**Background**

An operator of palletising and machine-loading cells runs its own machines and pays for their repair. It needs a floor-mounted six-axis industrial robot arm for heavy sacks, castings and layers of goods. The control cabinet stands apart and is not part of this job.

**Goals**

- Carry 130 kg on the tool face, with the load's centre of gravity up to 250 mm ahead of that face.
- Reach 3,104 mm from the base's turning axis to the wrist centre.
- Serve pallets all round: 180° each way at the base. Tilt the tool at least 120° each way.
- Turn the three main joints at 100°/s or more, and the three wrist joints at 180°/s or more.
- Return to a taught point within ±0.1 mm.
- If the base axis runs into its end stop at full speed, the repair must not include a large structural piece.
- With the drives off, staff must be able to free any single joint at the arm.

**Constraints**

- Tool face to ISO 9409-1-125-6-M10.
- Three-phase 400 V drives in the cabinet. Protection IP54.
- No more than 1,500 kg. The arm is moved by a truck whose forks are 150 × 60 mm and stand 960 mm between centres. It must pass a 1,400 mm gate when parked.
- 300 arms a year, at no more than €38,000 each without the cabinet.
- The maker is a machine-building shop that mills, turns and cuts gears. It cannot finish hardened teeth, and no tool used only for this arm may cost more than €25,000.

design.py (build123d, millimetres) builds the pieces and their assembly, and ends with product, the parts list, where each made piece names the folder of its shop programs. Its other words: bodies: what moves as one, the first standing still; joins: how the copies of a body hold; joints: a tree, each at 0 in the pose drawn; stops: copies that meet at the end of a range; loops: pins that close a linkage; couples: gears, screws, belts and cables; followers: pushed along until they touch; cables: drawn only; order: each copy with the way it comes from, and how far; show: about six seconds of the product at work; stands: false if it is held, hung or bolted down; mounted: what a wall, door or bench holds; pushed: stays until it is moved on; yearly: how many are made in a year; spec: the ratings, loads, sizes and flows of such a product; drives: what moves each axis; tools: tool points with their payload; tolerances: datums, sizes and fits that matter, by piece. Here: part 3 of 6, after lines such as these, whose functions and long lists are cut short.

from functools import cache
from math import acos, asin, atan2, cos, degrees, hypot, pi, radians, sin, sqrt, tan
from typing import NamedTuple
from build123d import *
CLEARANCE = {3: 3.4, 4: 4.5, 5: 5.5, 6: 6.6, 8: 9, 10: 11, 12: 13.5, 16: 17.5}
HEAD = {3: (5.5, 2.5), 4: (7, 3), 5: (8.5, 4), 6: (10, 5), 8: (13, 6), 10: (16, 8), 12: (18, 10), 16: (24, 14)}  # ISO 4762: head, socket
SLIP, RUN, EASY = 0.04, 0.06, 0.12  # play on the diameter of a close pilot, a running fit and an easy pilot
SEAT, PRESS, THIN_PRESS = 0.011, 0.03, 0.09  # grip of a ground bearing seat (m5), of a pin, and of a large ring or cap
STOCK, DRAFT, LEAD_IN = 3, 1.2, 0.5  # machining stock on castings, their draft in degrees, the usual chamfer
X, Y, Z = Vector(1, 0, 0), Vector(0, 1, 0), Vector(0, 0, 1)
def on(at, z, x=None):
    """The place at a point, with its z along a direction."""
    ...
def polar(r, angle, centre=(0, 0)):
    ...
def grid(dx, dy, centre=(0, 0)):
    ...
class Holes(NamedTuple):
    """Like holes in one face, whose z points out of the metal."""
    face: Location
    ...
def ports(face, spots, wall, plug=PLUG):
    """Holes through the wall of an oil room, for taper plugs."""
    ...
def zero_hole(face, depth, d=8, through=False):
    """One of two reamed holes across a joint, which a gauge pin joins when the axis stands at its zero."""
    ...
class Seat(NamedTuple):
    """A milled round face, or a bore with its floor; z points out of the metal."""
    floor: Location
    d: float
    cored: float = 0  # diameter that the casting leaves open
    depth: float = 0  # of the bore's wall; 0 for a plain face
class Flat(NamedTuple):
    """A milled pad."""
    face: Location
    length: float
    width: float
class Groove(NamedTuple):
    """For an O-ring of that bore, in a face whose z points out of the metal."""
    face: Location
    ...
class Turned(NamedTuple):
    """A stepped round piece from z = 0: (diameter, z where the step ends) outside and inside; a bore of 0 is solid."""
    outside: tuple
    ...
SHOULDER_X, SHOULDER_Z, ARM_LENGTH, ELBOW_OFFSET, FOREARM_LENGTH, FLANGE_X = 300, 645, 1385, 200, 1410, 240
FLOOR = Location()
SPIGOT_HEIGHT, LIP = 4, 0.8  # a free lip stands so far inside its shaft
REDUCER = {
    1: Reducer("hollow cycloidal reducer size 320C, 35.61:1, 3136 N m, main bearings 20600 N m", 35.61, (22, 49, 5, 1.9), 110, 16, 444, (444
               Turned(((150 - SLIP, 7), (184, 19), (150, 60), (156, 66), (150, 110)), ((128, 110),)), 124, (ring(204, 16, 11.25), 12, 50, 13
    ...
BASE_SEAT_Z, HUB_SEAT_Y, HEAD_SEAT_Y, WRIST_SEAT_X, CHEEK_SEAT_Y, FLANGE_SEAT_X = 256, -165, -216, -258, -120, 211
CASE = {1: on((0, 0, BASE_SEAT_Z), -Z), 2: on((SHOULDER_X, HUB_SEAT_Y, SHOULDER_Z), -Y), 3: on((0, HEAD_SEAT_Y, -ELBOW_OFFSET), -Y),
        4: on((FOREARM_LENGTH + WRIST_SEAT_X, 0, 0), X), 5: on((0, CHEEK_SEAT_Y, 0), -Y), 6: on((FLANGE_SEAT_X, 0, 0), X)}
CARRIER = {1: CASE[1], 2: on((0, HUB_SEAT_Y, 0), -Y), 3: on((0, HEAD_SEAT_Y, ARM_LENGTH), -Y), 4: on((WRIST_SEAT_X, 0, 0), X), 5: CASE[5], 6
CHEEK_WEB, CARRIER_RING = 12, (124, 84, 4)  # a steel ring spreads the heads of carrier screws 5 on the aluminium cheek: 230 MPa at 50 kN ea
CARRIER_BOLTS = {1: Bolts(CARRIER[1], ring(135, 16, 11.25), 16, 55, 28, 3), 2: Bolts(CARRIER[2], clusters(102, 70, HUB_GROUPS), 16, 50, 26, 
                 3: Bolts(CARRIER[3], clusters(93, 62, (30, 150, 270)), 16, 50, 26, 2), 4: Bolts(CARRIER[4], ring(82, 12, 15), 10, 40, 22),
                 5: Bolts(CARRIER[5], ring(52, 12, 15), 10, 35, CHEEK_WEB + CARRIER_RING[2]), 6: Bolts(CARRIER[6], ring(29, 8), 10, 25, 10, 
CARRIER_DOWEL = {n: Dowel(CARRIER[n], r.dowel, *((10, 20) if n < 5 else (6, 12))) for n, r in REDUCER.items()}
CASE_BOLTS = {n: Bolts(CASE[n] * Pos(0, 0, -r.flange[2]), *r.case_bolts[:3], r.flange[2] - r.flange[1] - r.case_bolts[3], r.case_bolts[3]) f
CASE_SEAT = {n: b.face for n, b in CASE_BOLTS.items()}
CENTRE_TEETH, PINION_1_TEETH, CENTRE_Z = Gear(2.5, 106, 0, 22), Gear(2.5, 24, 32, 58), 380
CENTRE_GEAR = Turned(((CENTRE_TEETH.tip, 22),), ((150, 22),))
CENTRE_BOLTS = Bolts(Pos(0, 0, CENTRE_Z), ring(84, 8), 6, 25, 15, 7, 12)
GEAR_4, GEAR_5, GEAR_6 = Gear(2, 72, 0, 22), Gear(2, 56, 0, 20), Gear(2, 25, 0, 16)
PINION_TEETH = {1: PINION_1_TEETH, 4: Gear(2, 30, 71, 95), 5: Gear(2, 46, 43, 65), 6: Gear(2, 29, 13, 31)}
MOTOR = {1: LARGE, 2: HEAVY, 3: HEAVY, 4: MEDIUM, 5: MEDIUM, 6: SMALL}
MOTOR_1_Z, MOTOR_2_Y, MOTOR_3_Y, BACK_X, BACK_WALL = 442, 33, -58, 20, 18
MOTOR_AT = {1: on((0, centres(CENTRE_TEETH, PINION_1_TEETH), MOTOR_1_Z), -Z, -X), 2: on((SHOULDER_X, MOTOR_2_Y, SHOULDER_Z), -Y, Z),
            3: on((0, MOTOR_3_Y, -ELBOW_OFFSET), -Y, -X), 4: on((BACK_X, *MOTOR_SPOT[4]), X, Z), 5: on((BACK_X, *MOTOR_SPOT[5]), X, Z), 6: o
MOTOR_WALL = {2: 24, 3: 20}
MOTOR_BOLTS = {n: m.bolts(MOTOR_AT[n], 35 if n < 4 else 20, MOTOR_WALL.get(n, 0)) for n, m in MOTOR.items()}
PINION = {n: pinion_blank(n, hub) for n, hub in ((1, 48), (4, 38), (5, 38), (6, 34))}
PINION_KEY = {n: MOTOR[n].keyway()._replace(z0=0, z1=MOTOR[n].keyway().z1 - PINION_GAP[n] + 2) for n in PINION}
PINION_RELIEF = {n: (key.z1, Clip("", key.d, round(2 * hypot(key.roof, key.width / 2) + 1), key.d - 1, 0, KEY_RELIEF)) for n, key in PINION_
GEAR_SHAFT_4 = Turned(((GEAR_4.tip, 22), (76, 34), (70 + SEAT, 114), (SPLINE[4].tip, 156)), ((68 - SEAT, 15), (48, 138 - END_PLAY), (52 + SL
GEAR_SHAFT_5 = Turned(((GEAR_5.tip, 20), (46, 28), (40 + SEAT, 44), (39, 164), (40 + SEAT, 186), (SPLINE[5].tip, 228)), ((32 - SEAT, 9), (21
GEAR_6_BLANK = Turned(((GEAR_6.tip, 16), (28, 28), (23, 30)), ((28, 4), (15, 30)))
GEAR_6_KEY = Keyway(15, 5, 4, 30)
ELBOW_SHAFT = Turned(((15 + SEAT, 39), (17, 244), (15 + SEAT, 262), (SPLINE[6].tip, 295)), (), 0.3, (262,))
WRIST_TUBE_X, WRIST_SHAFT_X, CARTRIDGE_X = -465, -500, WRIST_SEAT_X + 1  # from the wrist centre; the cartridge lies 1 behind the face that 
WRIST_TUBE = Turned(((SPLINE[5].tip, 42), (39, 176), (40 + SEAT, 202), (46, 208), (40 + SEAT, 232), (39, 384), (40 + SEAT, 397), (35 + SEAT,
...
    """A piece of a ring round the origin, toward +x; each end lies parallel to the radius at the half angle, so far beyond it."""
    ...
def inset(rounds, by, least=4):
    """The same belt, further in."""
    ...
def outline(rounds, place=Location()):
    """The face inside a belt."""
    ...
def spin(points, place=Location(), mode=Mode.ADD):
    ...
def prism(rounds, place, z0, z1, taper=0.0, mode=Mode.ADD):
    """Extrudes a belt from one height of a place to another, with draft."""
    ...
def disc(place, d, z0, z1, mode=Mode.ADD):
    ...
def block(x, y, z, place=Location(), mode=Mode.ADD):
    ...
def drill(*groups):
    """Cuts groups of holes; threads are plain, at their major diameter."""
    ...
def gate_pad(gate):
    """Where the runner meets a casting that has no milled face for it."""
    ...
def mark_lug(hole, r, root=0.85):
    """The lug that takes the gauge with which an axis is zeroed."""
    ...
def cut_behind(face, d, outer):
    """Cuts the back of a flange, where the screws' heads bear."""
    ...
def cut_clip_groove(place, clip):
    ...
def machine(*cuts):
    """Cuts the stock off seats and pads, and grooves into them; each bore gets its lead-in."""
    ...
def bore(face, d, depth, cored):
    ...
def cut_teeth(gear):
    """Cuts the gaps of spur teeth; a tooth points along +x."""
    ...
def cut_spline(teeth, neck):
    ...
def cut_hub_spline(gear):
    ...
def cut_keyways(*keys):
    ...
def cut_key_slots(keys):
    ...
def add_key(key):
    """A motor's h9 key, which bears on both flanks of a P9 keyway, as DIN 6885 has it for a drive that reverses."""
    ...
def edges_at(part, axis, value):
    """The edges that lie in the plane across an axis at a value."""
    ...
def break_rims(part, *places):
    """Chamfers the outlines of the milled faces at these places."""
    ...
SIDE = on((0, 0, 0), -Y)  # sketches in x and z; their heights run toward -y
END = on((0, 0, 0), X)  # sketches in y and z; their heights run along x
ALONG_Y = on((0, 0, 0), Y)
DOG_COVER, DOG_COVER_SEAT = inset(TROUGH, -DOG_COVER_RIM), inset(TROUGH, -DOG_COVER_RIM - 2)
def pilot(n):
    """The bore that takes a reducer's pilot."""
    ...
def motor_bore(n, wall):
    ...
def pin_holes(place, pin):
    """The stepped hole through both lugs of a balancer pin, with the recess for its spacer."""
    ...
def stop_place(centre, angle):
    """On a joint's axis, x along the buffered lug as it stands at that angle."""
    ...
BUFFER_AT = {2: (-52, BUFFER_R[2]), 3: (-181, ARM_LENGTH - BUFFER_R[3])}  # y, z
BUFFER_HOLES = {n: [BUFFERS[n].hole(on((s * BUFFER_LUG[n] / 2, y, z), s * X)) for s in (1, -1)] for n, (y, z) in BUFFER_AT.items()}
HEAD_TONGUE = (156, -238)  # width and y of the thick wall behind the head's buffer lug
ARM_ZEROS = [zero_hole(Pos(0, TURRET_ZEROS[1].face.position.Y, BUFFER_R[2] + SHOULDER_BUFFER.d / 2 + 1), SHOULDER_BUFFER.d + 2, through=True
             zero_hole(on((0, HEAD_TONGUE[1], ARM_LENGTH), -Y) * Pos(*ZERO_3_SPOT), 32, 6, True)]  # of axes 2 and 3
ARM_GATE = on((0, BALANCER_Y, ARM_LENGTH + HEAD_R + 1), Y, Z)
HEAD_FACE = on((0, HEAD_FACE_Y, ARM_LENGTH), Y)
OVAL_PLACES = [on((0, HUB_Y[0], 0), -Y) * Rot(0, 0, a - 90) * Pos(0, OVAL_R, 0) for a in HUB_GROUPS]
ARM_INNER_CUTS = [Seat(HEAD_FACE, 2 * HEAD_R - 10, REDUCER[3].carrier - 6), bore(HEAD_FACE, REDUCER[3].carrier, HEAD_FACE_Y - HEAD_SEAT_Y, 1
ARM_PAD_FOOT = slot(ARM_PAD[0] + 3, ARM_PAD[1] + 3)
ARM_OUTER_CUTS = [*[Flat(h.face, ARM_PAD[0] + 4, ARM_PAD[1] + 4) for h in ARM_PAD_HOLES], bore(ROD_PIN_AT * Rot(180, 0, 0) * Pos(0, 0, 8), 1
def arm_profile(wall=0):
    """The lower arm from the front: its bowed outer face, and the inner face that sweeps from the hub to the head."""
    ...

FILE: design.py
def arm_sides(wall=0):
    """The lower arm from the side: at its outer face, on the parting, and at its inner face."""
    slope, outer_y, inner_y = tan(radians(1.8)), -440, -80
    inner = [*ARM_INNER_LUG, *inset(ARM_SIDE, (inner_y - BALANCER_Y) * slope)[2:-1], ARM_INNER_ARCH]
    sides = (inset(ARM_SIDE, (BALANCER_Y - outer_y) * slope), outer_y), (ARM_SIDE, BALANCER_Y), (inner, inner_y)
    return [outline(inset(side, wall), SIDE * Pos(0, 0, -y)) for side, y in sides]

@cache
def arm_casting():
    with BuildPart() as beam:
        loft(arm_sides(), ruled=True)
        extrude(arm_profile(), 400, both=True, mode=Mode.INTERSECT)
        fillet(min(beam.faces(), key=lambda f: f.normal_at().Y * f.area).edges(), ARM_EDGE)
        for opening, depth in ARM_OPENINGS:
            prism(opening, SIDE, depth, 440, mode=Mode.SUBTRACT)
            fillet(beam.edges(Select.NEW), OPENING_EDGE)
    with BuildPart() as hub:
        prism(HUB_SIDE, SIDE, -HUB_Y[1] + 1, -HUB_Y[0])
        fillet(edges_at(hub, Y, HUB_Y[0]), HUB_EDGE)
        spin([(0, HUB_RIM_Y[0]), (HUB_R - 2, HUB_RIM_Y[0]), (BARREL_R - 1, HUB_RIM_Y[1] - 9, 20), (BARREL_R - 1, HUB_RIM_Y[1] + 1), (0, HUB_RIM_Y[1] + 1)], ALONG_Y)
    with BuildPart() as body:
        add([beam.part, hub.part])
        disc(ALONG_Y, 2 * SHOULDER_CLEAR_R, HUB_RIM_Y[1], 0, Mode.SUBTRACT)
        block((0, 2 * HUB_R), (HUB_RIM_Y[1], 0), (0, HUB_BLUNT_Z), mode=Mode.SUBTRACT)
        disc(HEAD_FACE, 2 * HEAD_R - 16, -6, STOCK)
        for holes in ARM_PAD_HOLES:
            prism(ARM_PAD_FOOT, holes.face, -ARM_PAD_HEIGHT, STOCK, ARM_PAD_DRAFT)
        prism(rectangle(36, 64, 8, (74, 28)), ARM_BRACKET_AT, 0, -16)
        gate_pad(ARM_GATE)
        for n, (y, z) in BUFFER_AT.items():
            prism(rectangle(BUFFER_LUG[n], BUFFERS[n].d + 2, 4, (0, z)), SIDE, -y + BUFFERS[n].d, -y - BUFFERS[n].d / 2)
    with BuildPart() as hollow:  # cored
        loft(arm_sides(ARM_WALL), ruled=True)
        extrude(arm_profile(ARM_WALL), 400, both=True, mode=Mode.INTERSECT)
        prism(corners(ARM_HOLLOW), SIDE, 60, 460, mode=Mode.INTERSECT)
        prism([(0, ARM_LENGTH, 126), (0, ARM_LENGTH + 60, 175)], SIDE, -HEAD_FLOOR_Y, 180, mode=Mode.SUBTRACT)
        spin([(0, -1), (HEAD_BOSS[0] + 3, -1), (HEAD_BOSS[0], HEAD_BOSS[1]), (0, HEAD_BOSS[1])], SIDE * Pos(0, ARM_LENGTH, -HEAD_FLOOR_Y), Mode.SUBTRACT)
        for a in HEAD_FIELD_ANGLES:
            prism(corners(HEAD_FIELD), HEAD_JACK_HOLES.face * Rot(0, 0, a), -HEAD_FIELD_HEIGHT - 1, 0, 10, Mode.SUBTRACT)
    with BuildPart() as hub_hollow:  # cored
        prism(corners(HUB_HOLLOW), SIDE, ARM_WALL + 2 - HUB_Y[1], -HUB_Y[0] - ARM_WALL)
        disc(SIDE, 2 * (HUB_BORE_R + ARM_WALL), 60, 460, Mode.SUBTRACT)
    with BuildPart() as way:
        prism(BALANCER_WAY, SIDE, -HUB_Y[0], -BALANCER_WAY_Y)
        (x0, z0), (x1, z1), _ = tangents(BALANCER_WAY)[1]
        roof = on((x1, HUB_Y[0], z1), (x0 - x1, 0, z0 - z1), -Y)
        prism(rectangle(600, 600, BALANCER_WAY_CORNER, (300, 300)), roof, -10, 700, mode=Mode.INTERSECT)
        prism([(ROD_PIN[0] + x, ROD_PIN[1], EYE_BOSS_R) for x in (0, ROD_LUG_R)], SIDE, -HUB_Y[0], -BALANCER_Y - EYE_GAP / 2, mode=Mode.SUBTRACT)  # ties the front wall to the inner boss
        for y0, y1 in ((BALANCER_WAY_Y, BALANCER_Y - EYE_GAP / 2), (BALANCER_Y + EYE_GAP / 2, HUB_Y[0])):
            disc(SIDE * Pos(*ROD_PIN), 2 * EYE_BOSS_R, -y0, -y1, Mode.SUBTRACT)
    with BuildPart() as room:  # cored
        add([hollow.part, hub_hollow.part])
        disc(ALONG_Y, 2 * (SHOULDER_CLEAR_R + ARM_WALL), HUB_RIM_Y[1] - ARM_WALL, 0, Mode.SUBTRACT)
        block((-60, 80), (HUB_Y[0] + 4, 0), (BUFFER_R[2] - ARM_WALL / 2, BUFFER_R[2] + ARM_WALL / 2), mode=Mode.SUBTRACT)  # web behind the hub's buffer lug
        prism(corners(HUB_GUSSET), SIDE, -HUB_Y[0] - ARM_WALL, -HUB_Y[0], mode=Mode.SUBTRACT)
        prism(rectangle(HEAD_TONGUE[0], 180, 30, (0, BUFFER_AT[3][1] + 50)), SIDE, 180, -HEAD_TONGUE[1], mode=Mode.SUBTRACT)
        add(way.part)
        disc(ROD_PIN_AT, PIN_CORE, -20, HUB_SEAT_Y - ROD_LUG_Y - 11)
        for opening, depth in ARM_OPENINGS:
            prism(opening, SIDE, depth, 440)
        spin([(0, -5), (50, -5), (50, STOCK), (REDUCER[2].carrier / 2 - STOCK, STOCK), (REDUCER[2].carrier / 2 - STOCK, 7), (151, 7), (153, -14, 5), (HUB_BORE_R, -14, 6), (HUB_BORE_R, 48),
              (0, 48)], on((0, HUB_SEAT_Y, 0), Y))
        spin([(0, -5), (50, -5), (50, STOCK), (REDUCER[3].carrier / 2 - STOCK, STOCK), (REDUCER[3].carrier / 2 - STOCK, 14), (0, 14)], on((0, HEAD_SEAT_Y, ARM_LENGTH), Y))
        for place in OVAL_PLACES:
            prism(corners(OVAL), place, -OVAL_COVER_T, 1)
            prism(inset(corners(OVAL), OVAL_LEDGE), place, -OVAL_DEPTH, 0)
        prism(rectangle(*LABEL[2:4], 8, LABEL[:2]), SIDE, -LABEL[4], 440)
    return body.part, room.part


ARM_VENTS = [Holes(on((0, y, z), -Y), ((-6, 0), (-6, -28)), 8, 48, "drill", True) for y, z in ((HUB_Y[0], 0), (HEAD_FLOOR_Y - HEAD_BOSS[1], ARM_LENGTH))]  # of the rooms behind the carriers
ARM_SCREW_HOLES = [CARRIER_BOLTS[2].clear(), CARRIER_BOLTS[3].clear()]
ARM_HOLES = [CARRIER_DOWEL[2].hole(1), CARRIER_DOWEL[3].hole(1), *ARM_PAD_HOLES, *[bolts.tapped() for bolts in (ARM_BRACKET_BOLTS, HEAD_BRACKET_BOLTS, ROD_PIN_BOLTS)], *BUFFER_HOLES[2], *BUFFER_HOLES[3], *ARM_ZEROS, HEAD_JACK_HOLES]
ROD_PIN_BORES = pin_holes(ROD_PIN_AT, ROD_PIN_BLANK)


def make_lower_arm():
    body, room = arm_casting()
    with BuildPart() as arm:
        add(body)
        add(room, mode=Mode.SUBTRACT)
        machine(*ARM_INNER_CUTS, *ARM_OUTER_CUTS)
        break_rims(arm, *[holes.face for holes in ARM_PAD_HOLES])
        drill(*ARM_VENTS, *ARM_SCREW_HOLES, *ARM_HOLES, *ROD_PIN_BORES)
    return arm.part


# ---------------------------------------------------------------- elbow housing
AXIS_3 = ALONG_Y * Pos(0, ELBOW_OFFSET, 0)
ELBOW_NEAR_CUTS = [bore(CASE_SEAT[3] * Pos(0, 0, 39), REDUCER[3].flange[0] + 6, 39, REDUCER[3].pilot - 6), pilot(3)]
ELBOW_FAR_CUTS = [Flat(on((0, MOTOR_3_Y, -ELBOW_OFFSET - 6), Y), 186, 174), motor_bore(3, 8)]
ELBOW_FRONT_CUTS = [Seat(FOREARM_BOLTS.face, 2 * ELBOW_RING_R + 6, ELBOW_BORE - 6), bore(FOREARM_BOLTS.face, ELBOW_BORE, 16, ELBOW_BORE - 6)]
MOTOR_PADS = [Flat(MOTOR_AT[n] * Rot(180, 0, 0), MOTOR[n].frame + 2, MOTOR[n].frame + 2) for n in (4, 5, 6)]
ELBOW_BACK_CUTS = [*MOTOR_PADS, *[motor_bore(n, 8) for n in (4, 5, 6)]]


def gearbox_section(row, by=0):
    x, shoulder, waist, foot = row
    rounds = [waist, shoulder, *[(-y, z, r) for y, z, r in (shoulder, waist, foot)], foot]
    return outline([(y, z, r - by) for y, z, r in rounds], END * Pos(0, 0, x))


@cache
def elbow_casting():
    with BuildPart() as belly:
        prism(BELLY, SIDE, -BELLY_Y[1], -BELLY_Y[0])
        fillet(edges_at(belly, Y, BELLY_Y[0]) + edges_at(belly, Y, BELLY_Y[1]), 36)
        loft([gearbox_section(row) for row in GEARBOX])
        fillet(belly.edges(Select.NEW), BELLY_BLEND)
        block((-200, 100), (MOTOR_3_Y - 4, 100), (-450, -100), mode=Mode.SUBTRACT)
        block((-200, BACK_X + 10), (MOTOR_3_Y - 4, 100), (-101, 0), mode=Mode.SUBTRACT)
    with BuildPart() as stop:  # the sector that the buffers of axis 3 meet
        spin([(ELBOW_R - 10, ELBOW_Y), (BUFFER_R[3] + 22, ELBOW_Y, 4), (BUFFER_R[3] + 18, -150, 12), (196, -112), (ELBOW_R - 30, -112)], AXIS_3)
        for angle, way in ((RANGE_3[1] + OVERTRAVEL - 90, 1), (RANGE_3[0] - OVERTRAVEL - 90, -1)):
            block((-300, 300), (way * STOP_GAP[3], way * 300), (0, 300), stop_place((0, -ELBOW_OFFSET), angle), Mode.INTERSECT)
    with BuildPart() as body:
        loft([gearbox_section(row) for row in GEARBOX])
        disc(END, 2 * ELBOW_RING_R, ELBOW_FACE_X - 20, ELBOW_FACE_X + STOCK)
        spin([(*p, 6)[:2 + (p[0] > 0 and p[1] > ELBOW_Y)] for p in ELBOW_BARREL], AXIS_3)
        add([belly.part, stop.part])
        prism(rectangle(182, 170, 12), ELBOW_FAR_CUTS[0].face, -6, STOCK)
        for pad in MOTOR_PADS:
            prism(rectangle(pad.length - 4, pad.width - 4, 12), pad.face, -BACK_WALL, STOCK)
        prism(rectangle(80, 80, 12), ELBOW_PAD_HOLES.face, 0, -32)
        prism(slot(78, 28), ELBOW_SMALL_PAD_HOLES.face * Rot(0, 0, 90), 0, -20)
        disc(EARTH_BOLTS["Elbow"].face, 22, 0, -24)
    with BuildPart() as gear_room:  # cored
        loft([gearbox_section(row, ELBOW_WALL) for row in GEARBOX])
        block((BACK_X + BACK_WALL, 196), (-200, 200), (-200, 200), mode=Mode.INTERSECT)
    with BuildPart() as hollow:  # of the belly, open behind motor 3
        prism(inset(BELLY, ELBOW_WALL), SIDE, ELBOW_WALL - BELLY_Y[1], -ELBOW_WALL - BELLY_Y[0])
        fillet(edges_at(hollow, Y, BELLY_Y[0] + ELBOW_WALL) + edges_at(hollow, Y, BELLY_Y[1] - ELBOW_WALL), 36 - ELBOW_WALL)
        block((-200, 100 + ELBOW_WALL), (MOTOR_3_Y - 4 - ELBOW_WALL, 100), (-450, 0), mode=Mode.SUBTRACT)
        block((-200, -112), (-200, 0), (-450, 0), mode=Mode.SUBTRACT)
        block((-200, 100), (-200, 0), (-ELBOW_OFFSET, 0), mode=Mode.SUBTRACT)
        disc(AXIS_3, 304, ELBOW_Y, MOTOR_3_Y - MOTOR_WALL[3] + ELBOW_WALL, Mode.SUBTRACT)  # the wall of reducer 3's oil room
        disc(AXIS_3, REDUCER[3].flange[0] + 6, ELBOW_Y, -124, Mode.SUBTRACT)
        loft([gearbox_section(row, -2) for row in GEARBOX], mode=Mode.SUBTRACT)
        prism(rectangle(50, 150, 20, (-20, -230)), END, 99, 120)
    with BuildPart() as room:  # cored
        add([gear_room.part, hollow.part])
        disc(END, ELBOW_BORE - 2 * STOCK, 150, ELBOW_FACE_X + 5)
        for n in (4, 5, 6):
            disc(MOTOR_AT[n], MOTOR[n].spigot - 2 * STOCK, -5, BACK_WALL + 4)
        mouth, cavity, seat_y, floor_y = REDUCER[3].flange[0] / 2, REDUCER[3].pilot / 2 - STOCK, CASE_SEAT[3].position.Y, MOTOR_3_Y - MOTOR_WALL[3]
        spin([(0, ELBOW_Y - 1), (mouth, ELBOW_Y - 1), (mouth, seat_y - STOCK), (cavity, seat_y - STOCK), (cavity, floor_y, 4), (54, floor_y), (54, MOTOR_3_Y + 5), (0, MOTOR_3_Y + 5)], AXIS_3)
    return body.part, room.part


ELBOW_NEAR_HOLES = [CASE_BOLTS[3].tapped()]
ELBOW_FRONT_HOLES = [FOREARM_BOLTS.tapped(), FOREARM_DOWEL.hole(-1)]
ELBOW_BACK_HOLES = [MOTOR_BOLTS[n].tapped() for n in (4, 5)]
ELBOW_FAR_HOLES = [MOTOR_BOLTS[3].tapped()]
ELBOW_JIG_HOLES = [MOTOR_BOLTS[6].tapped(), STOP_HOLES, ELBOW_ZERO, ELBOW_PAD_HOLES, ELBOW_SMALL_PAD_HOLES, EARTH_BOLTS["Elbow"].tapped()]


def make_elbow_housing():
    body, room = elbow_casting()
    with BuildPart() as elbow:
        add(body)
        add(room, mode=Mode.SUBTRACT)
        machine(*ELBOW_NEAR_CUTS, *ELBOW_FAR_CUTS, *ELBOW_FRONT_CUTS, ELBOW_GROOVE, *ELBOW_BACK_CUTS)
        drill(*ELBOW_NEAR_HOLES, *ELBOW_FAR_HOLES, *ELBOW_FRONT_HOLES, *ELBOW_BACK_HOLES, *ELBOW_JIG_HOLES, ELBOW_PORTS, GEARBOX_PORTS)
    return elbow.part


# ---------------------------------------------------------------- forearm
NOSE_FACE, FOREARM_SPIGOT = on((NOSE_X, 0, 0), -X), (ELBOW_BORE - SLIP, 12)
NOSE_CORE = 84
NOSE_BEARING_BORE = bore(NOSE_FACE, BEARINGS["6914"][1] - SEAT, NOSE_SEAT_X - NOSE_X + 2 * BEARINGS["6914"][2] + NOSE_SPACER.length, NOSE_CORE)
FOREARM_REAR_CUTS = [Seat(NOSE_FACE, 132, NOSE_CORE + 10), NOSE_BEARING_BORE, bore(NOSE_BEARING_BORE.floor, SEALS["Gearbox seal"][1], SEALS["Gearbox seal"][2] + 6, NOSE_CORE)]
FOREARM_FRONT_CUTS = [Seat(CASE_SEAT[4], 2 * FOREARM_RING_R + 6, REDUCER[4].pilot - 6), pilot(4)._replace(cored=196), bore(on((BULKHEAD_X[1], 0, 0), X), *SEALS["Gearbox seal"][1:], BULKHEAD_HOLE)]
FOREARM_BACK_FACE = (FOREARM_BOLTS.face * Pos(0, 0, FOREARM_BOLTS.grip), 222, 2 * ELBOW_RING_R + 2)
FOREARM_MARKS = Holes(on((FOREARM_END_X - 8, 0, 0), X), ((0, -141),), 6.6, 14, "drill", True)  # zero mark of axis 4


def tube_section(start, tube, end):
    """A half section along x: straight runs at both ends, and a flowing tube between them."""
    chain = [Vector(x, 0, r) for r, x in (tube[-1], *end, *start, tube[0])]
    return Face(Wire([Edge.make_spline([Vector(x, 0, r) for r, x in tube])] + [Edge.make_line(p, q) for p, q in zip(chain, chain[1:])]))


@cache
def forearm_casting():
    rear, front, flange = ELBOW_FACE_X - STOCK, FOREARM_END_X + STOCK, ELBOW_FACE_X + FOREARM_BOLTS.grip + STOCK
    spigot, floor = ELBOW_BORE / 2 + STOCK, NOSE_BEARING_BORE.floor.position.X - STOCK
    with BuildPart() as body:
        revolve(tube_section([(0, NOSE_X - STOCK), (NOSE_R, NOSE_X - STOCK), (NOSE_R, 208), (84, rear - 9), (spigot, rear - 9), (spigot, rear),
                              (ELBOW_RING_R, rear), (ELBOW_RING_R, flange - 5), (ELBOW_RING_R - 5, flange), (108, flange)], FOREARM_TUBE,
                             [(102, 1026), (FOREARM_RING_R - 4, 1041), (FOREARM_RING_R, 1046), (FOREARM_RING_R, front), (0, front)]), Axis.X)
        spin([(60, FOREARM_SEAMS[0][1]), *FOREARM_SEAMS, (60, FOREARM_SEAMS[1][1])], END)
        for r, x in FOREARM_SEAMS:
            spin([(r - SEAM, x), (r + SEAM, x - 2 * SEAM), (r + SEAM, x + 2 * SEAM)], END, Mode.SUBTRACT)
        for x, top, span, d, _ in FOREARM_BOSSES:
            prism(slot(span, d + 8), Pos(x, 0, 0) * Rot(0, 0, 90), 58, top - BOSS_WEB_DROP, 3)
            for y in (-span / 2, span / 2):
                spin([(0, 58), (d + 4, 58), (d + 2, top, 2), (0, top)], Pos(x, y, 0))
        for x, z in FOREARM_PADS:
            prism(slot(64, 26), Pos(x, 0, 0), 68 * z / abs(z), z, 4)
        mark_lug(FOREARM_MARKS, 8)
    with BuildPart() as room:  # cored
        revolve(tube_section([(0, NOSE_X - 5), (NOSE_CORE / 2 + 5, NOSE_X - 5), (NOSE_CORE / 2 + 5, floor), (NOSE_CORE / 2, floor), (NOSE_CORE / 2, 218), (54, 221), (72, rear - 2)], FOREARM_CORE,
                             [(85, BULKHEAD_X[0]), *[(BULKHEAD_HOLE / 2, x) for x in BULKHEAD_X], (56, BULKHEAD_X[1]), (60, 1038), (96, 1038), (98, 1052),
                              (REDUCER[4].pilot / 2 - STOCK, 1052), (REDUCER[4].pilot / 2 - STOCK, front + 2), (0, front + 2)]), Axis.X)
        prism(slot(54, 24), FOREARM_BOSS_HOLES[0].face * Rot(0, 0, 90), 0, -27, mode=Mode.SUBTRACT)
    return body.part, room.part


FOREARM_HOLES = [FOREARM_DOWEL.hole(1), CASE_BOLTS[4].tapped(), FOREARM_BOLTS.clear(), *FOREARM_BOSS_HOLES, *FOREARM_PORTS, *NOSE_SCREW_HOLES]


def cut_spigot(face, d, height, outer):
    """Cuts a face round a spigot that stands on it, with a lead-in at the spigot's top."""
    r = d / 2
    spin([(r, 0), (outer / 2, 0), (outer / 2, height + 4), (r - LEAD_IN, height + 4), (r - LEAD_IN, height), (r, height - LEAD_IN)], face, Mode.SUBTRACT)


FOREARM_REAR = on((ELBOW_FACE_X, 0, 0), -X)


def make_forearm():
    body, room = forearm_casting()
    with BuildPart() as forearm:
        add(body)
        add(room, mode=Mode.SUBTRACT)
        machine(*FOREARM_REAR_CUTS, *FOREARM_FRONT_CUTS)
        cut_spigot(FOREARM_REAR, *FOREARM_SPIGOT, 2 * ELBOW_RING_R + 6)
        cut_behind(*FOREARM_BACK_FACE)
        drill(*FOREARM_HOLES, FOREARM_MARKS)
    return forearm.part


# ---------------------------------------------------------------- wrist body
def cross_bore(x, top):
    """The seat of a cross shaft's two bearings, and the hole for its mitre gear's hub."""
    return [bore(on((x, top, 0), Y), 32 - SEAT, top - SMALL_MITRE.shoulder, 0), Seat(on((x, 22, 0), Y), 28, 0, SMALL_MITRE.shoulder - 22)]


CROSS_CLIP_AT = [on((x, WRIST_GEAR_Y, 0), Y) for x in (0, CROSS_X)]
TRUNNION_CLIP_AT = on((0, TRUNNION[0][1] + BEARINGS["6814"][2], 0), Y)
WRIST_REAR = on((WRIST_RING_X[0], 0, 0), -X)
WRIST_REAR_CUTS = [Seat(WRIST_REAR, 2 * WRIST_RING_R + 6, REDUCER[4].carrier - 6), bore(WRIST_REAR, REDUCER[4].carrier, 4, 99), bore(on((WRIST_SEAT_X, 0, 0), -X), 105, CARTRIDGE_BOLTS.face.position.X - WRIST_SEAT_X, 66), bore(CARTRIDGE_BOLTS.face, 72, 53, 66)]
WRIST_NEAR_CUTS = [Seat(CASE_SEAT[5], 2 * SEAT_R + 6, REDUCER[5].pilot - 6), pilot(5)._replace(cored=2 * WRIST_ROOM_R)]
TRUNNION_TOP = on((0, TRUNNION[1][1], 0), Y)
WRIST_FAR_CUTS = [Seat(TRUNNION_TOP, 86), *cross_bore(0, TRUNNION[1][1])]
WRIST_BACK_FACE = (CARRIER[4] * Pos(0, 0, CARRIER_BOLTS[4].grip), 146, 2 * WRIST_RING_R + 2)
WRIST_RING_HOLES = Holes(WRIST_BACK_FACE[0], (polar(98, 255), polar(98, 285)), 6, 10, "tap")  # for a clip that holds the tool's leads
WRIST_MARKS = Holes(on((-249, 0, 0), -X), ((0, 114),), 6.6, 10, "drill", True)
SEAT_MARKS = Holes(on((0, -60, 0), -Y), (polar(110, 255),), 6.6, 16, "drill", True)


@cache
def wrist_casting():
    with BuildPart() as body:
        spin([(0, WRIST_RING_X[0] - STOCK), (WRIST_RING_R, WRIST_RING_X[0] - STOCK), (WRIST_RING_R, WRIST_RING_X[1], 5), (WRIST_ROOT_R + 2, WRIST_RING_X[1], 5),
              (WRIST_ROOT_R, -202, 10), (WRIST_NECK_R, -181, 12), (WRIST_NECK_R, 0), (0, 0)], END)
        spin([(0, SEAT_Y[0] - STOCK), (SEAT_R, SEAT_Y[0] - STOCK), (SEAT_R, -43, 4), (86, SEAT_Y[1], 6), (50, SEAT_Y[1], 5), (50, 47, 8),
              (40.5, 47), (40.5, 67), (38, 67), (38, TRUNNION[1][1] + STOCK), (0, TRUNNION[1][1] + STOCK)], ALONG_Y)
        for marks in (WRIST_MARKS, SEAT_MARKS):  # zero marks of axes 4 and 5
            mark_lug(marks, 8)
    with BuildPart() as room:  # cored
        spin([(0, WRIST_RING_X[0] - 5), (91, WRIST_RING_X[0] - 5), (91, WRIST_SEAT_X - STOCK), (49.5, WRIST_SEAT_X - STOCK), (49.5, -250), (33, -250), (33, -197), (WRIST_ROOM_R, -197), (WRIST_ROOM_R, 0), (0, 0)], END)
        spin([(0, SEAT_Y[0] - 5), (77, SEAT_Y[0] - 5), (77, -50), (WRIST_ROOM_R + 1, -50), (WRIST_ROOM_R + 1, 27, 6), (11, 27), (11, 85), (0, 85)], ALONG_Y)
    return body.part, room.part


WRIST_REAR_HOLES = [CARRIER_DOWEL[4].hole(1), CARTRIDGE_BOLTS.tapped()]
WRIST_NEAR_HOLES = [CASE_BOLTS[5].tapped()]
TRUNNION_STEPS = [(on((0, 47, 0), Y), TRUNNION[0][0], TRUNNION[0][1] - 47), (on((0, TRUNNION[0][1], 0), Y), TRUNNION[1][0], TRUNNION[1][1] - TRUNNION[0][1])]

def make_wrist_body():
    body, room = wrist_casting()
    with BuildPart() as wrist:
        add(body)
        add(room, mode=Mode.SUBTRACT)
        machine(*WRIST_REAR_CUTS, WRIST_GROOVE, *WRIST_NEAR_CUTS, *WRIST_FAR_CUTS)
        for step in TRUNNION_STEPS:
            cut_spigot(*step, 100)
        cut_clip_groove(CROSS_CLIP_AT[0], CLIPS["Circlip"])
        cut_clip_groove(TRUNNION_CLIP_AT, CLIPS["Trunnion circlip"])
        cut_behind(*WRIST_BACK_FACE)
        drill(*WRIST_REAR_HOLES, *WRIST_NEAR_HOLES, WRIST_MARKS, SEAT_MARKS, WRIST_RING_HOLES, CARRIER_BOLTS[4].clear(), *WRIST_PORTS)
    return wrist.part


# ---------------------------------------------------------------- swing housing
PRONG_FLOOR = on((0, PRONG_FLOOR_Y, 0), Y)
SWING_MARK_ANGLE = 64
SWING_MARK = Holes(on((161, 0, 0), -X), (polar(104, SWING_MARK_ANGLE),), 6.6, 12, "drill", True)  # zero mark of axis 6, set aside so that it passes the wrist's neck
SWING_FRONT_CUTS = [Seat(CASE_SEAT[6], 186, REDUCER[6].pilot - 6), pilot(6)._replace(cored=52)]
SWING_NEAR_CUTS = [Flat(CHEEK_AT * Pos(124, 0, 0), 66, SWING_BLOCK[1] + 4)]
SWING_FAR_CUTS = [Flat(COVER_BOLTS.face * Pos(50, 0, 0), 254, 154), bore(PRONG_FLOOR, BEARINGS["6814"][1] + TRUNNION_SLIDE, PRONG_FLOOR_Y - 54, 80), *cross_bore(CROSS_X, PRONG_FLOOR_Y)]


@cache
def swing_casting():
    (x0, x1), height = SWING_BLOCK
    top = CHEEK_AT.position.Y - STOCK
    with BuildPart() as cheek_seat:
        prism(corners([(SWING_EAR_X, top, 0), (x1, top, 0), (x1 + 15, -78, 0), (x1 + 15, -30, 0), (x0 + 18, -30, 6), (x0 + 18, -64, 6), (SWING_EAR_X, -72, 4)]), FLOOR, -height / 2, height / 2)
        disc(ALONG_Y, 2 * x0, top, 0, Mode.SUBTRACT)
        prism([(0, 0, RAM_WAY), (-2 * RAM_WAY, 0, RAM_WAY)], RAM_HOLE.face, 0, -top, mode=Mode.SUBTRACT)
    with BuildPart() as body:
        prism(PRONG, ALONG_Y, PRONG_Y[0], PRONG_Y[1] + STOCK)
        fillet(edges_at(body, Y, PRONG_Y[0]), 6)
        prism(SWING_NOSE, ALONG_Y, RAM_HOLE.face.position.Y, PRONG_Y[0] + 8)
        spin([(r, x + STOCK * (x == SWING_RING[-1][1])) for r, x in SWING_RING], END)
        add(cheek_seat.part)
        mark_lug(SWING_MARK, 8, 0.68)
        prism(rectangle(*SWING_PAD[1:3], 3, (SWING_PAD[0], 0)), FLOOR, SWING_RING[2][0] - 4, SWING_PAD[3], 4)
    with BuildPart() as room:  # cored
        prism(GEAR_ROOM, ALONG_Y, PRONG_FLOOR_Y, PRONG_Y[1] + 5)
        spin([(0, PRONG_Y[0] - 1), (40, PRONG_Y[0] - 1), (40, 57), (42, 57), (42, PRONG_FLOOR_Y + 1), (0, PRONG_FLOOR_Y + 1)], ALONG_Y)
        disc(ALONG_Y * Pos(CROSS_X, 0, 0), 48, -23, 31)
        spin([(0, CROSS_X), (26, CROSS_X), (26, 156), (63, 156), (63, 180), (0, 180)], END)
    return body.part, room.part


STUD_HOLE = Holes(PRONG_FLOOR, ((IDLER_X, 0),), 12, PRONG_FLOOR_Y - STUD_Y + 1, "ream", False, (18, 1))
SWING_FRONT_HOLES = [CASE_BOLTS[6].tapped()]
SWING_NEAR_HOLES = [CHEEK_BOLTS.tapped(), CHEEK_PIN_HOLES[-1]]
SWING_FAR_HOLES = [COVER_BOLTS.tapped(), STUD_HOLE]


def make_swing_housing():
    body, room = swing_casting()
    with BuildPart() as swing:
        add(body)
        add(room, mode=Mode.SUBTRACT)
        machine(*SWING_FRONT_CUTS, *SWING_NEAR_CUTS, *SWING_FAR_CUTS)
        cut_clip_groove(CROSS_CLIP_AT[1], CLIPS["Circlip"])
        drill(*SWING_FRONT_HOLES, *SWING_NEAR_HOLES, *SWING_FAR_HOLES, SWING_MARK, *SWING_PORTS, RAM_HOLE)
    return swing.part


# ---------------------------------------------------------------- cut pieces of the wrist
CHEEK_TOP = CHEEK_AT * Pos(0, 0, CHEEK_T)
CHEEK_OUTER_CUTS = [bore(CHEEK_TOP, 132, 3, 0), Seat(CARRIER[5] * Pos(0, 0, CHEEK_WEB), CARRIER_RING[0] + 2, 0, CHEEK_T - 5 - CHEEK_WEB)]
CHEEK_INNER_CUTS = [bore(CHEEK_AT * Rot(180, 0, 0), REDUCER[5].carrier + CHEEK_PLAY, 2, 0)]
CHEEK_LABEL_RECESS = rectangle(*CHEEK_LABEL[1:], 6, (CHEEK_LABEL[0], 0))
CHEEK_HOLES = [CARRIER_BOLTS[5]._replace(grip=CHEEK_WEB).clear(), CHEEK_BOLTS.clear(), CHEEK_MARK]


def make_wrist_cheek():
    with BuildPart() as cheek:
        prism(CHEEK, CHEEK_AT, 0, CHEEK_T)
        chamfer(edges_at(cheek, Y, CHEEK_TOP.position.Y), CHEEK_EDGE)
        machine(*CHEEK_OUTER_CUTS, *CHEEK_INNER_CUTS, CHEEK_GROOVE)
        prism(CHEEK_LABEL_RECESS, CHEEK_TOP, 0, -1, mode=Mode.SUBTRACT)
        drill(*CHEEK_HOLES, CARRIER_DOWEL[5].hole(1), CHEEK_PIN_HOLES[1])
    return cheek.part


def make_turned(spec, *holes):
    with BuildPart() as piece:
        spin(spec.profile())
        if holes:
            drill(*holes)
    return piece.part


CHEEK_CAP_HOLE = Holes(Pos(0, 0, CHEEK_CAP.outside[0][1]), ((0, -62.5),), 3, CHEEK_CAP.outside[0][1], "drill", True)  # takes the hook that pulls the cap


def make_cheek_cap():
    return make_turned(CHEEK_CAP, CHEEK_CAP_HOLE)


def make_flat(rounds, thickness, holes=(), windows=()):
    """A piece cut from sheet: holes are (spots, diameter)."""
    with BuildPart() as piece:
        prism(rounds, FLOOR, 0, thickness)
        for window in windows:
            prism(window, FLOOR, 0, thickness, mode=Mode.SUBTRACT)
        for spots, d in holes:
            with Locations(*spots):
                Cylinder(d / 2, 3 * thickness, mode=Mode.SUBTRACT)
    return piece.part


CARRIER_RING_SHEET = ([(0, 0, CARRIER_RING[0] / 2)], CARRIER_RING[2], [(CARRIER_BOLTS[5].spots, CLEARANCE[10])], [[(0, 0, CARRIER_RING[1] / 2)]])


def make_carrier_ring():
    return make_flat(*CARRIER_RING_SHEET)


COVER_PORT = ports(Pos(0, 0, COVER_T), ((-30, 20), (CROSS_X + 18, -20)), COVER_T)
GEAR_COVER = (PRONG, COVER_T, [(COVER_BOLTS.spots, CLEARANCE[6])])
COVER_GASKET = (PRONG, COVER_GASKET_T, [(COVER_BOLTS.spots, CLEARANCE[6])], [GEAR_ROOM])


def make_gear_cover():
    with BuildPart() as cover:
        add(make_flat(*GEAR_COVER))
        drill(COVER_PORT)
    return cover.part


def make_cover_gasket():
    return make_flat(*COVER_GASKET)


def make_seal_sleeve():
    return make_turned(SLEEVE, *SLEEVE_HOLES)


TOOL_FLANGE_HOLES = [CARRIER_BOLTS[6].clear().seen_from(TOOL_FLANGE_AT), TOOL_HOLES, TOOL_PIN_HOLE]
TOOL_FLANGE_DOWEL = CARRIER_DOWEL[6].hole(1).seen_from(TOOL_FLANGE_AT)
TOOL_FLANGE_ZERO = zero_hole(Rot(0, 0, -SWING_MARK_ANGLE) * on((TOOL_FLANGE.outside[1][0] / 2, 0, 12), X), 8, 6)  # in line with the swing housing's lug


def make_tool_flange():
    with BuildPart() as flange:
        spin(TOOL_FLANGE.profile())
        drill(*TOOL_FLANGE_HOLES, TOOL_FLANGE_DOWEL, TOOL_FLANGE_ZERO)
        machine(TOOL_FLANGE_GROOVE)
    return flange.part


# ---------------------------------------------------------------- gears and shafts
def make_gear(blank, teeth, keyways=(), holes=()):
    with BuildPart() as gear:
        add(make_turned(blank, *holes))
        cut_teeth(teeth)
        cut_keyways(*keyways)
    return gear.part


def make_shaft(name, blank, teeth=None):
    with BuildPart() as shaft:
        spin(blank.profile())
        for z, clip in SHAFT_GROOVES.get(name, ()):
            cut_clip_groove(Pos(0, 0, z), clip)
        cut_key_slots(SHAFT_KEYS.get(name, ()))
        if name in SHAFT_SPLINES:
            cut_spline(*SHAFT_SPLINES[name])
        if teeth:
            cut_teeth(teeth)
    return shaft.part


CENTRE_HOLES = CENTRE_BOLTS.clear().seen_from(CENTRE_BOLTS.face)


def make_centre_gear():
    return make_gear(CENTRE_GEAR, CENTRE_TEETH, holes=[CENTRE_HOLES])


def make_pinion(n):
    z, relief = PINION_RELIEF[n]
    with BuildPart() as pinion:
        add(make_gear(PINION[n], PINION_TEETH[n], [PINION_KEY[n]]))
        cut_clip_groove(Pos(0, 0, z), relief)
    return pinion.part


def make_gear_shaft_4():
    return make_shaft("Gear shaft 4", GEAR_SHAFT_4, GEAR_4)


def make_gear_shaft_5():
    return make_shaft("Gear shaft 5", GEAR_SHAFT_5, GEAR_5)


def make_gear_6():
    return make_gear(GEAR_6_BLANK, GEAR_6, [GEAR_6_KEY])


def make_wrist_gear():
    return make_gear(WRIST_GEAR, WRIST_TEETH, [WRIST_GEAR_KEY])


def make_idler_gear():
    z, clip = IDLER_GROOVE
    with BuildPart() as idler:
        add(make_gear(IDLER, IDLER_TEETH))
        cut_clip_groove(Pos(0, 0, z), clip)
    return idler.part


def make_idler_stud():
    with BuildPart() as stud:
        spin(STUD.profile())
        cut_clip_groove(Pos(0, 0, STUD_CLIP_Z), CLIPS["Idler circlip"])
    return stud.part


def make_elbow_shaft():
    return make_shaft("Elbow shaft", ELBOW_SHAFT)


def make_drive_tube(n):
    with BuildPart() as tube:
        spin(DRIVE_TUBE[n].profile())
        for teeth, (z, relief) in zip(TUBE_SPLINES[n], TUBE_RELIEFS[n]):
            cut_clip_groove(Pos(0, 0, z), relief)
            cut_hub_spline(teeth)
    return tube.part


def make_nose_spacer():
    with BuildPart() as spacer:
        spin(NOSE_SPACER.profile())
        cut_clip_groove(Pos(0, 0, SPACER_GROOVE_Z), SPACER_GROOVE)
    return spacer.part


def make_wrist_tube():
    return make_shaft("Wrist tube", WRIST_TUBE)


def make_wrist_shaft():
    return make_shaft("Wrist shaft", WRIST_SHAFT)


def make_cross_shaft():
    return make_shaft("Cross shaft", CROSS_SHAFT)


CARTRIDGE_AT = on((CARTRIDGE_X, 0, 0), X)
CARTRIDGE_HOLES = CARTRIDGE_BOLTS.clear().seen_from(CARTRIDGE_AT)
CABLE_TUBE_HOLES = CABLE_TUBE_BOLTS.clear().seen_from(Pos(0, 0, CABLE_TUBE_Z))


def make_bearing_cartridge():
    return make_turned(CARTRIDGE, CARTRIDGE_HOLES)


def make_cable_tube():
    return make_turned(CABLE_TUBE, CABLE_TUBE_HOLES)


# ---------------------------------------------------------------- pins, pockets, covers and brackets
ROD_PIN_HOLES, TAIL_PIN_HOLES = ROD_PIN_BOLTS.clear().seen_from(ROD_PIN_AT), TAIL_PIN_BOLTS.clear().seen_from(TAIL_PIN_AT)
POCKET_OUTSIDE = rectangle(*POCKET[:2], POCKET[3])
POCKET_INSIDE = inset(POCKET_OUTSIDE, POCKET[2])
POCKET_ACCESS_HOLES = Holes(on((POCKET_HOLE_X, -POCKET[0] / 2, 0), -Y), grid(*POCKET_HOLE_GRID), POCKET_ACCESS, POCKET[2], "drill", True)
POCKET_SCREW_HOLES = Holes(on((POCKET_HOLE_X, POCKET[0] / 2, 0), Y), grid(*POCKET_HOLE_GRID), CLEARANCE[16], POCKET[2], "drill", True)
DOG, HORN = sector(DOG_R, *DOG_BLOCK[:2], -CRASH_BLOCK[0] / 2, 3), sector(DOG_R, *DOG_HORN[:2], -STOP_TAB[1] / 2 - 1, 3)  # the horn meets the tab flat
DOG_COVER_SHEET = (DOG_COVER, DOG_COVER_T, [(DOG_COVER_BOLTS.spots, CLEARANCE[8])], [sector(DOG_R, DOG_HORN[0] + 4, DOG_HORN[1] + DOG_SWING + CRASH_SWING, 4 - STOP_TAB[1] / 2, 3)])


def make_rod_pin():
    return make_turned(ROD_PIN_BLANK, ROD_PIN_HOLES, PULL_HOLE)


def make_tail_pin():
    return make_turned(TAIL_PIN_BLANK, TAIL_PIN_HOLES)


def make_eye_spacer():
    return make_turned(EYE_SPACER)


def make_fork_pocket():
    with BuildPart() as pocket:
        prism(POCKET_OUTSIDE, END, *POCKET_X)
        prism(POCKET_INSIDE, END, *POCKET_X, mode=Mode.SUBTRACT)
        drill(POCKET_ACCESS_HOLES, POCKET_SCREW_HOLES)
        mouths = [e for e in edges_at(pocket, Y, POCKET_ACCESS_HOLES.face.position.Y) if e.geom_type == GeomType.CIRCLE]
        chamfer(mouths + [e for x in POCKET_X for e in edges_at(pocket, X, x)], LEAD_IN)
    return pocket.part


def make_stop_dog():
    with BuildPart() as dog:
        prism(DOG, FLOOR, 0, DOG_BLOCK[2])
        prism(HORN, FLOOR, DOG_BLOCK[2], DOG_HORN[2])
    return dog.part


def make_dog_cover():
    return make_flat(*DOG_COVER_SHEET)


BOTTOM_OUTLINE, BOTTOM_SCREW_HOLES = [(0, 0, BOTTOM_COVER_R)], (BOTTOM_BOLTS.spots, CLEARANCE[6])
BOTTOM_COVER_SHEET = (BOTTOM_OUTLINE, BOTTOM_COVER_T, [BOTTOM_SCREW_HOLES])
BOTTOM_GASKET_SHEET = (BOTTOM_OUTLINE, GASKET_T, [BOTTOM_SCREW_HOLES], [[(0, 0, MANHOLE_R)]])


def make_bottom_cover():
    return make_flat(*BOTTOM_COVER_SHEET)


def make_bottom_gasket():
    return make_flat(*BOTTOM_GASKET_SHEET)


def make_clamp_post():
    return make_turned(POST)


def lead_clamp_half():
    """The conduit turns freely between the halves; each lead snaps past two jaws into its seat, which takes the twist of axis 1 off its plug."""
    (_, _, rim), shoulder, _ = LEAD_CLAMP
    (r, angle), way_round, corner = LEAD_JAW, CONDUIT / 2 + 2, 2
    edge = LEAD_SPLIT / 2 + corner
    belt = [(0, 0, rim), shoulder, (edge, shoulder[1] + shoulder[2] - corner, corner)]
    for x, y, d in [(-x, y, d) for x, y, d in LEADS.values() if x < 0]:
        inward = degrees(atan2(CONDUIT_Y - y, -x))
        before, after = [(*polar(d / 2 + r + 0.5, inward + way * angle, (x, y)), r) for way in (-1, 1)]
        belt += [before, (x, y, -d / 2), after]
    return belt + [(0, CONDUIT_Y, -way_round), (edge, CONDUIT_Y - way_round - corner, corner), (edge, corner - rim, corner)]


LEAD_CLAMP_SHEET = (lead_clamp_half(), LEAD_CLAMP_T, [(LEAD_CLAMP_BOLTS.spots[:2], CLEARANCE[6])])


def make_lead_clamp():  # two like halves close round the finished harness
    return make_flat(*LEAD_CLAMP_SHEET)


LEAD_SEAL_SHEET = (LEAD_CLAMP, LEAD_SEAL_T, [(LEAD_CLAMP_BOLTS.spots, CLEARANCE[6]), *[(((x, y),), d) for x, y, d in (*LEADS.values(), (0, CONDUIT_Y, CONDUIT))]])
LEAD_SLITS = [(polar(CONDUIT / 2 - 2, degrees(atan2(y - CONDUIT_Y, x)), (0, CONDUIT_Y)), (x, y)) for x, y in [lead[:2] for lead in LEADS.values()] + [polar(LEAD_CLAMP[0][2] + 2, SLIT_ANGLE)]]


def make_lead_seal():  # shuts the mouth of the cable tube round the conduit and the leads, and opens along its slits to go round them
    with BuildPart() as seal:
        add(make_flat(*LEAD_SEAL_SHEET))
        for start, end in LEAD_SLITS:
            prism([(*start, SLIT / 2), (*end, SLIT / 2)], FLOOR, 0, LEAD_SEAL_T, mode=Mode.SUBTRACT)
    return seal.part


def make_hub_cover():
    """An oval cap whose ribbed skirt springs into the recess over a group of screws."""
    skirt = inset(corners(OVAL), OVAL_LEDGE - 0.2)
    with BuildPart() as cover:
        prism(inset(corners(OVAL), 0.5), FLOOR, 0, -OVAL_COVER_T)
        prism(skirt, FLOOR, -OVAL_COVER_T, -OVAL_COVER_T - 8, 3)
        for start, end, _ in tangents(skirt):
            for share in (0.15, 0.85):
                spin([(0, 0), (OVAL_RIB, 0), (OVAL_RIB - 0.6, -7), (0, -7)], Pos(Vector(start) * (1 - share) + Vector(end) * share - OVAL_COVER_T * Z))
        prism(inset(skirt, 2.7), FLOOR, -OVAL_COVER_T - 8, -OVAL_COVER_T, 2, Mode.SUBTRACT)
    return cover.part


def bracket_clamp_holes(spec):
    return Holes(spec.clamp_face(), CLAMP_SPOTS, 6, BRACKET_T, "tap", True)


def make_bracket(spec):
    half = BRACKET_WIDTH / 2
    with BuildPart() as bracket:
        prism(corners(spec.wing), FLOOR, 0, BRACKET_T)
        for k, angle in enumerate(spec.bends):
            end = spec.leg(k) * Pos(0, spec.legs[k], 0)
            centre = end * Pos(0, 0, BRACKET_BEND + BRACKET_T if angle > 0 else -BRACKET_BEND)
            strip = outline(rectangle(BRACKET_WIDTH, BRACKET_T, 0), end * Pos(0, 0, BRACKET_T / 2) * Rot(90, 0, 0))
            revolve(strip, Axis(centre.position, X * angle), abs(angle))
            block((-half, half), (0, spec.legs[k + 1]), (0, BRACKET_T), spec.leg(k + 1))
        drill(Holes(Pos(0, 0, BRACKET_T), spec.spots, CLEARANCE[8], BRACKET_T, "drill", True), bracket_clamp_holes(spec))
    return bracket.part


ELBOW_PLATE = (corners(ELBOW_BRACKET), BRACKET_T, [([tuple(p.position)[:2] for p in ELBOW_BRACKET_BOLTS.seats()], CLEARANCE[12]), (ELBOW_AIR_SPOTS, AIR_HOLE)])
ELBOW_PLATE_HOLES = CLAMP_BOLTS["elbow"].tapped().seen_from(ELBOW_BRACKET_AT)
STANDOFF_SPOTS = tuple((BOARD_SPOT[0] + y, BOARD_SPOT[1] + x) for x, y in BOARD_HOLES)

PANEL_SHEET = (rectangle(*PLATE, 8), PLATE_T, [(PLATE_BOLTS.spots, CLEARANCE[6]), (BUTTON_SPOTS, BUTTON_HOLE), (AIR_SPOTS, AIR_HOLE)], [rectangle(SOCKET_CUTOUT, span - 17, 3, spot) for spot, span in SOCKETS.values()])
GUARD_SHEET = (rectangle(*GUARD, 8), PLATE_T, [(GUARD_BOLTS.spots, CLEARANCE[6])], [slot(*GUARD_SLOT)])
PANEL_HOLES = [SOCKET_BOLTS.tapped(), GUARD_BOLTS.tapped().seen_from(PANEL), *[Holes(Pos(0, 0, PLATE_T), spots, d, PLATE_T, "ream", True) for spots, d in ((STANDOFF_SPOTS, STANDOFF[0]), ((EARTH_SPOT,), 6))]]
PANEL_GASKET = (rectangle(*PLATE, 8), GASKET_T, [(PLATE_BOLTS.spots, CLEARANCE[6])], [rectangle(*WINDOW, 12)])


def make_elbow_bracket():
    with BuildPart() as bracket:
        add(make_flat(*ELBOW_PLATE))
        drill(ELBOW_PLATE_HOLES)
    return bracket.part


def make_connector_plate():
    with BuildPart() as plate:
        add(make_flat(*PANEL_SHEET))
        chamfer([e for face in plate.faces().filter_by(Axis.Z) for e in face.outer_wire().edges()], LEAD_IN)
        drill(*PANEL_HOLES)
    return plate.part


def make_button_guard():
    return make_flat(*GUARD_SHEET)


def make_plate_gasket():
    return make_flat(*PANEL_GASKET)


def make_brake_board():
    return make_flat(rectangle(*BOARD[:2], BOARD_CORNER), BOARD[2], [(BOARD_HOLES, 3.2), (grid(2 * CELL_PEGS[0], 2 * CELL_PEGS[1], BOARD_CELL)[::2], CELL_PEGS[2])])


# ---------------------------------------------------------------- bought drives, their insides
def motor_groove(motor):
    return Groove(FLOOR, round(motor.spigot) + 5)


def motor_rooms(motor):
    """(z0, z1) of the rotor's drum, the brake and the encoder."""
    drum = -motor.flange - 12
    return (drum - motor.rotor[1], drum), (8 - motor.body, 30 - motor.body), (12 - motor.body - motor.cap, -motor.body - 10)


@cache
def make_stator(motor):
    drum, brake, encoder = motor_rooms(motor)
    side = motor.frame - 8
    with BuildPart() as stator:
        prism(rectangle(side, side, 10), FLOOR, -motor.flange, -motor.body)
        for a in (45, 135, 225, 315):  # room for the screws and their key
            r = HEAD[motor.screw][0] / 2 + 3
            prism([(*polar(motor.circle / 2, a), r), (*polar(motor.circle, a), 3 * r)], FLOOR, 0, -motor.body, mode=Mode.SUBTRACT)
        for a in (90, 180, 270):  # cooling ribs
            for y in (-0.2, 0, 0.2):
                block((side / 2 - 3, side), (y * side - 5, y * side + 5), (-motor.flange - 8, 34 - motor.body), Rot(0, 0, a), Mode.SUBTRACT)
        prism(rectangle(motor.frame, motor.frame, 12), FLOOR, 0, -motor.flange)
        prism(rectangle(0.7 * motor.frame, 0.7 * motor.frame, 18), FLOOR, -motor.body, -motor.body - motor.cap)
        spin(Turned(((motor.spigot - SLIP, SPIGOT_HEIGHT + 1),)).profile(), Pos(0, 0, -1))
        for k, d in enumerate((30, 24)):  # keyed sockets with their plugs
            x, y, z = motor.socket(k)
            spin([(0, 0), (d / 2 - 4, 0), (d / 2 - 4, -10), (d / 2, -10), (d / 2, -x + 0.3 * motor.frame), (0, -x + 0.3 * motor.frame)], on((x, y, z), X))
        machine(motor_groove(motor))
        disc(FLOOR, motor.shaft + 6 + RUN, SPIGOT_HEIGHT, encoder[0] - 2, Mode.SUBTRACT)
        disc(FLOOR, motor.rotor[0] + 1.6, drum[0] - RUN, drum[1] + RUN, Mode.SUBTRACT)
        disc(FLOOR, motor.rotor[0] + 10, *brake, Mode.SUBTRACT)
        disc(FLOOR, 0.5 * motor.frame, *encoder, Mode.SUBTRACT)
        drill(motor.bolts(FLOOR, 0).clear())
    return stator.part


@cache
def make_rotor(motor):
    drum, _, encoder = motor_rooms(motor)
    with BuildPart() as rotor:
        spin([(0, encoder[0]), (motor.shaft / 2 + 3, encoder[0]), (motor.shaft / 2 + 3, SPIGOT_HEIGHT), (motor.shaft / 2, SPIGOT_HEIGHT), (motor.shaft / 2, motor.reach - 1), (motor.shaft / 2 - 1, motor.reach), (0, motor.reach)])
        disc(FLOOR, motor.rotor[0], *drum)
        add_key(motor.keyway())
        drill(motor.end_hole())
    return rotor.part


def make_ring(outside, inside, z0, z1):
    with BuildPart() as piece:
        spin([(inside / 2, z0), (outside / 2, z0), (outside / 2, z1), (inside / 2, z1)])
    return piece.part


@cache
def make_brake(motor):
    return make_ring(motor.rotor[0] + 10, motor.shaft + 7, *motor_rooms(motor)[1])


@cache
def make_encoder(motor):
    return make_ring(0.5 * motor.frame, motor.shaft + 7, *motor_rooms(motor)[2])


def pin_ring(r):
    """The heights between which a reducer's case holds its ring of pins, and the width of a main bearing on each side."""
    return -round(0.62 * r.length), -round(0.42 * r.length), round(0.15 * r.length)


def make_reducer_case(n):
    r = REDUCER[n]
    (outer, front, back), (z0, z1, _), end, seat = r.flange, pin_ring(r), 2 - r.length, (r.pilot - SLIP) / 2
    tail = [(seat, -back - 20), (seat - 5, -back - 21), (seat - 5, end)] if r.length - back > 30 else [(seat, end + 1), (seat - 1, end)]
    with BuildPart() as case:
        spin([(r.race / 2, -r.gap), (r.nose / 2 - 1, -r.gap), (r.nose / 2, -r.gap - 1), *[(r.nose / 2, -front), (outer / 2 - 1, -front), (outer / 2, -front - 1)] * (outer > r.nose), (outer / 2, -back),
              (seat, -back), (seat, -back - 6.3), (r.pilot / 2 - 2, -back - 6.3), (r.pilot / 2 - 2, -back - 9.7), (seat, -back - 9.7), *tail,
              (r.race / 2, end), (r.race / 2, z0), (r.carrier / 2 - 2, z0), (r.carrier / 2 - 2, z1), (r.race / 2, z1)])
        drill(CASE_BOLTS[n].clear().seen_from(CASE[n]))
    return case.part


def carrier_threads(n):
    return CARRIER_BOLTS[n].tapped().seen_from(CARRIER[n])
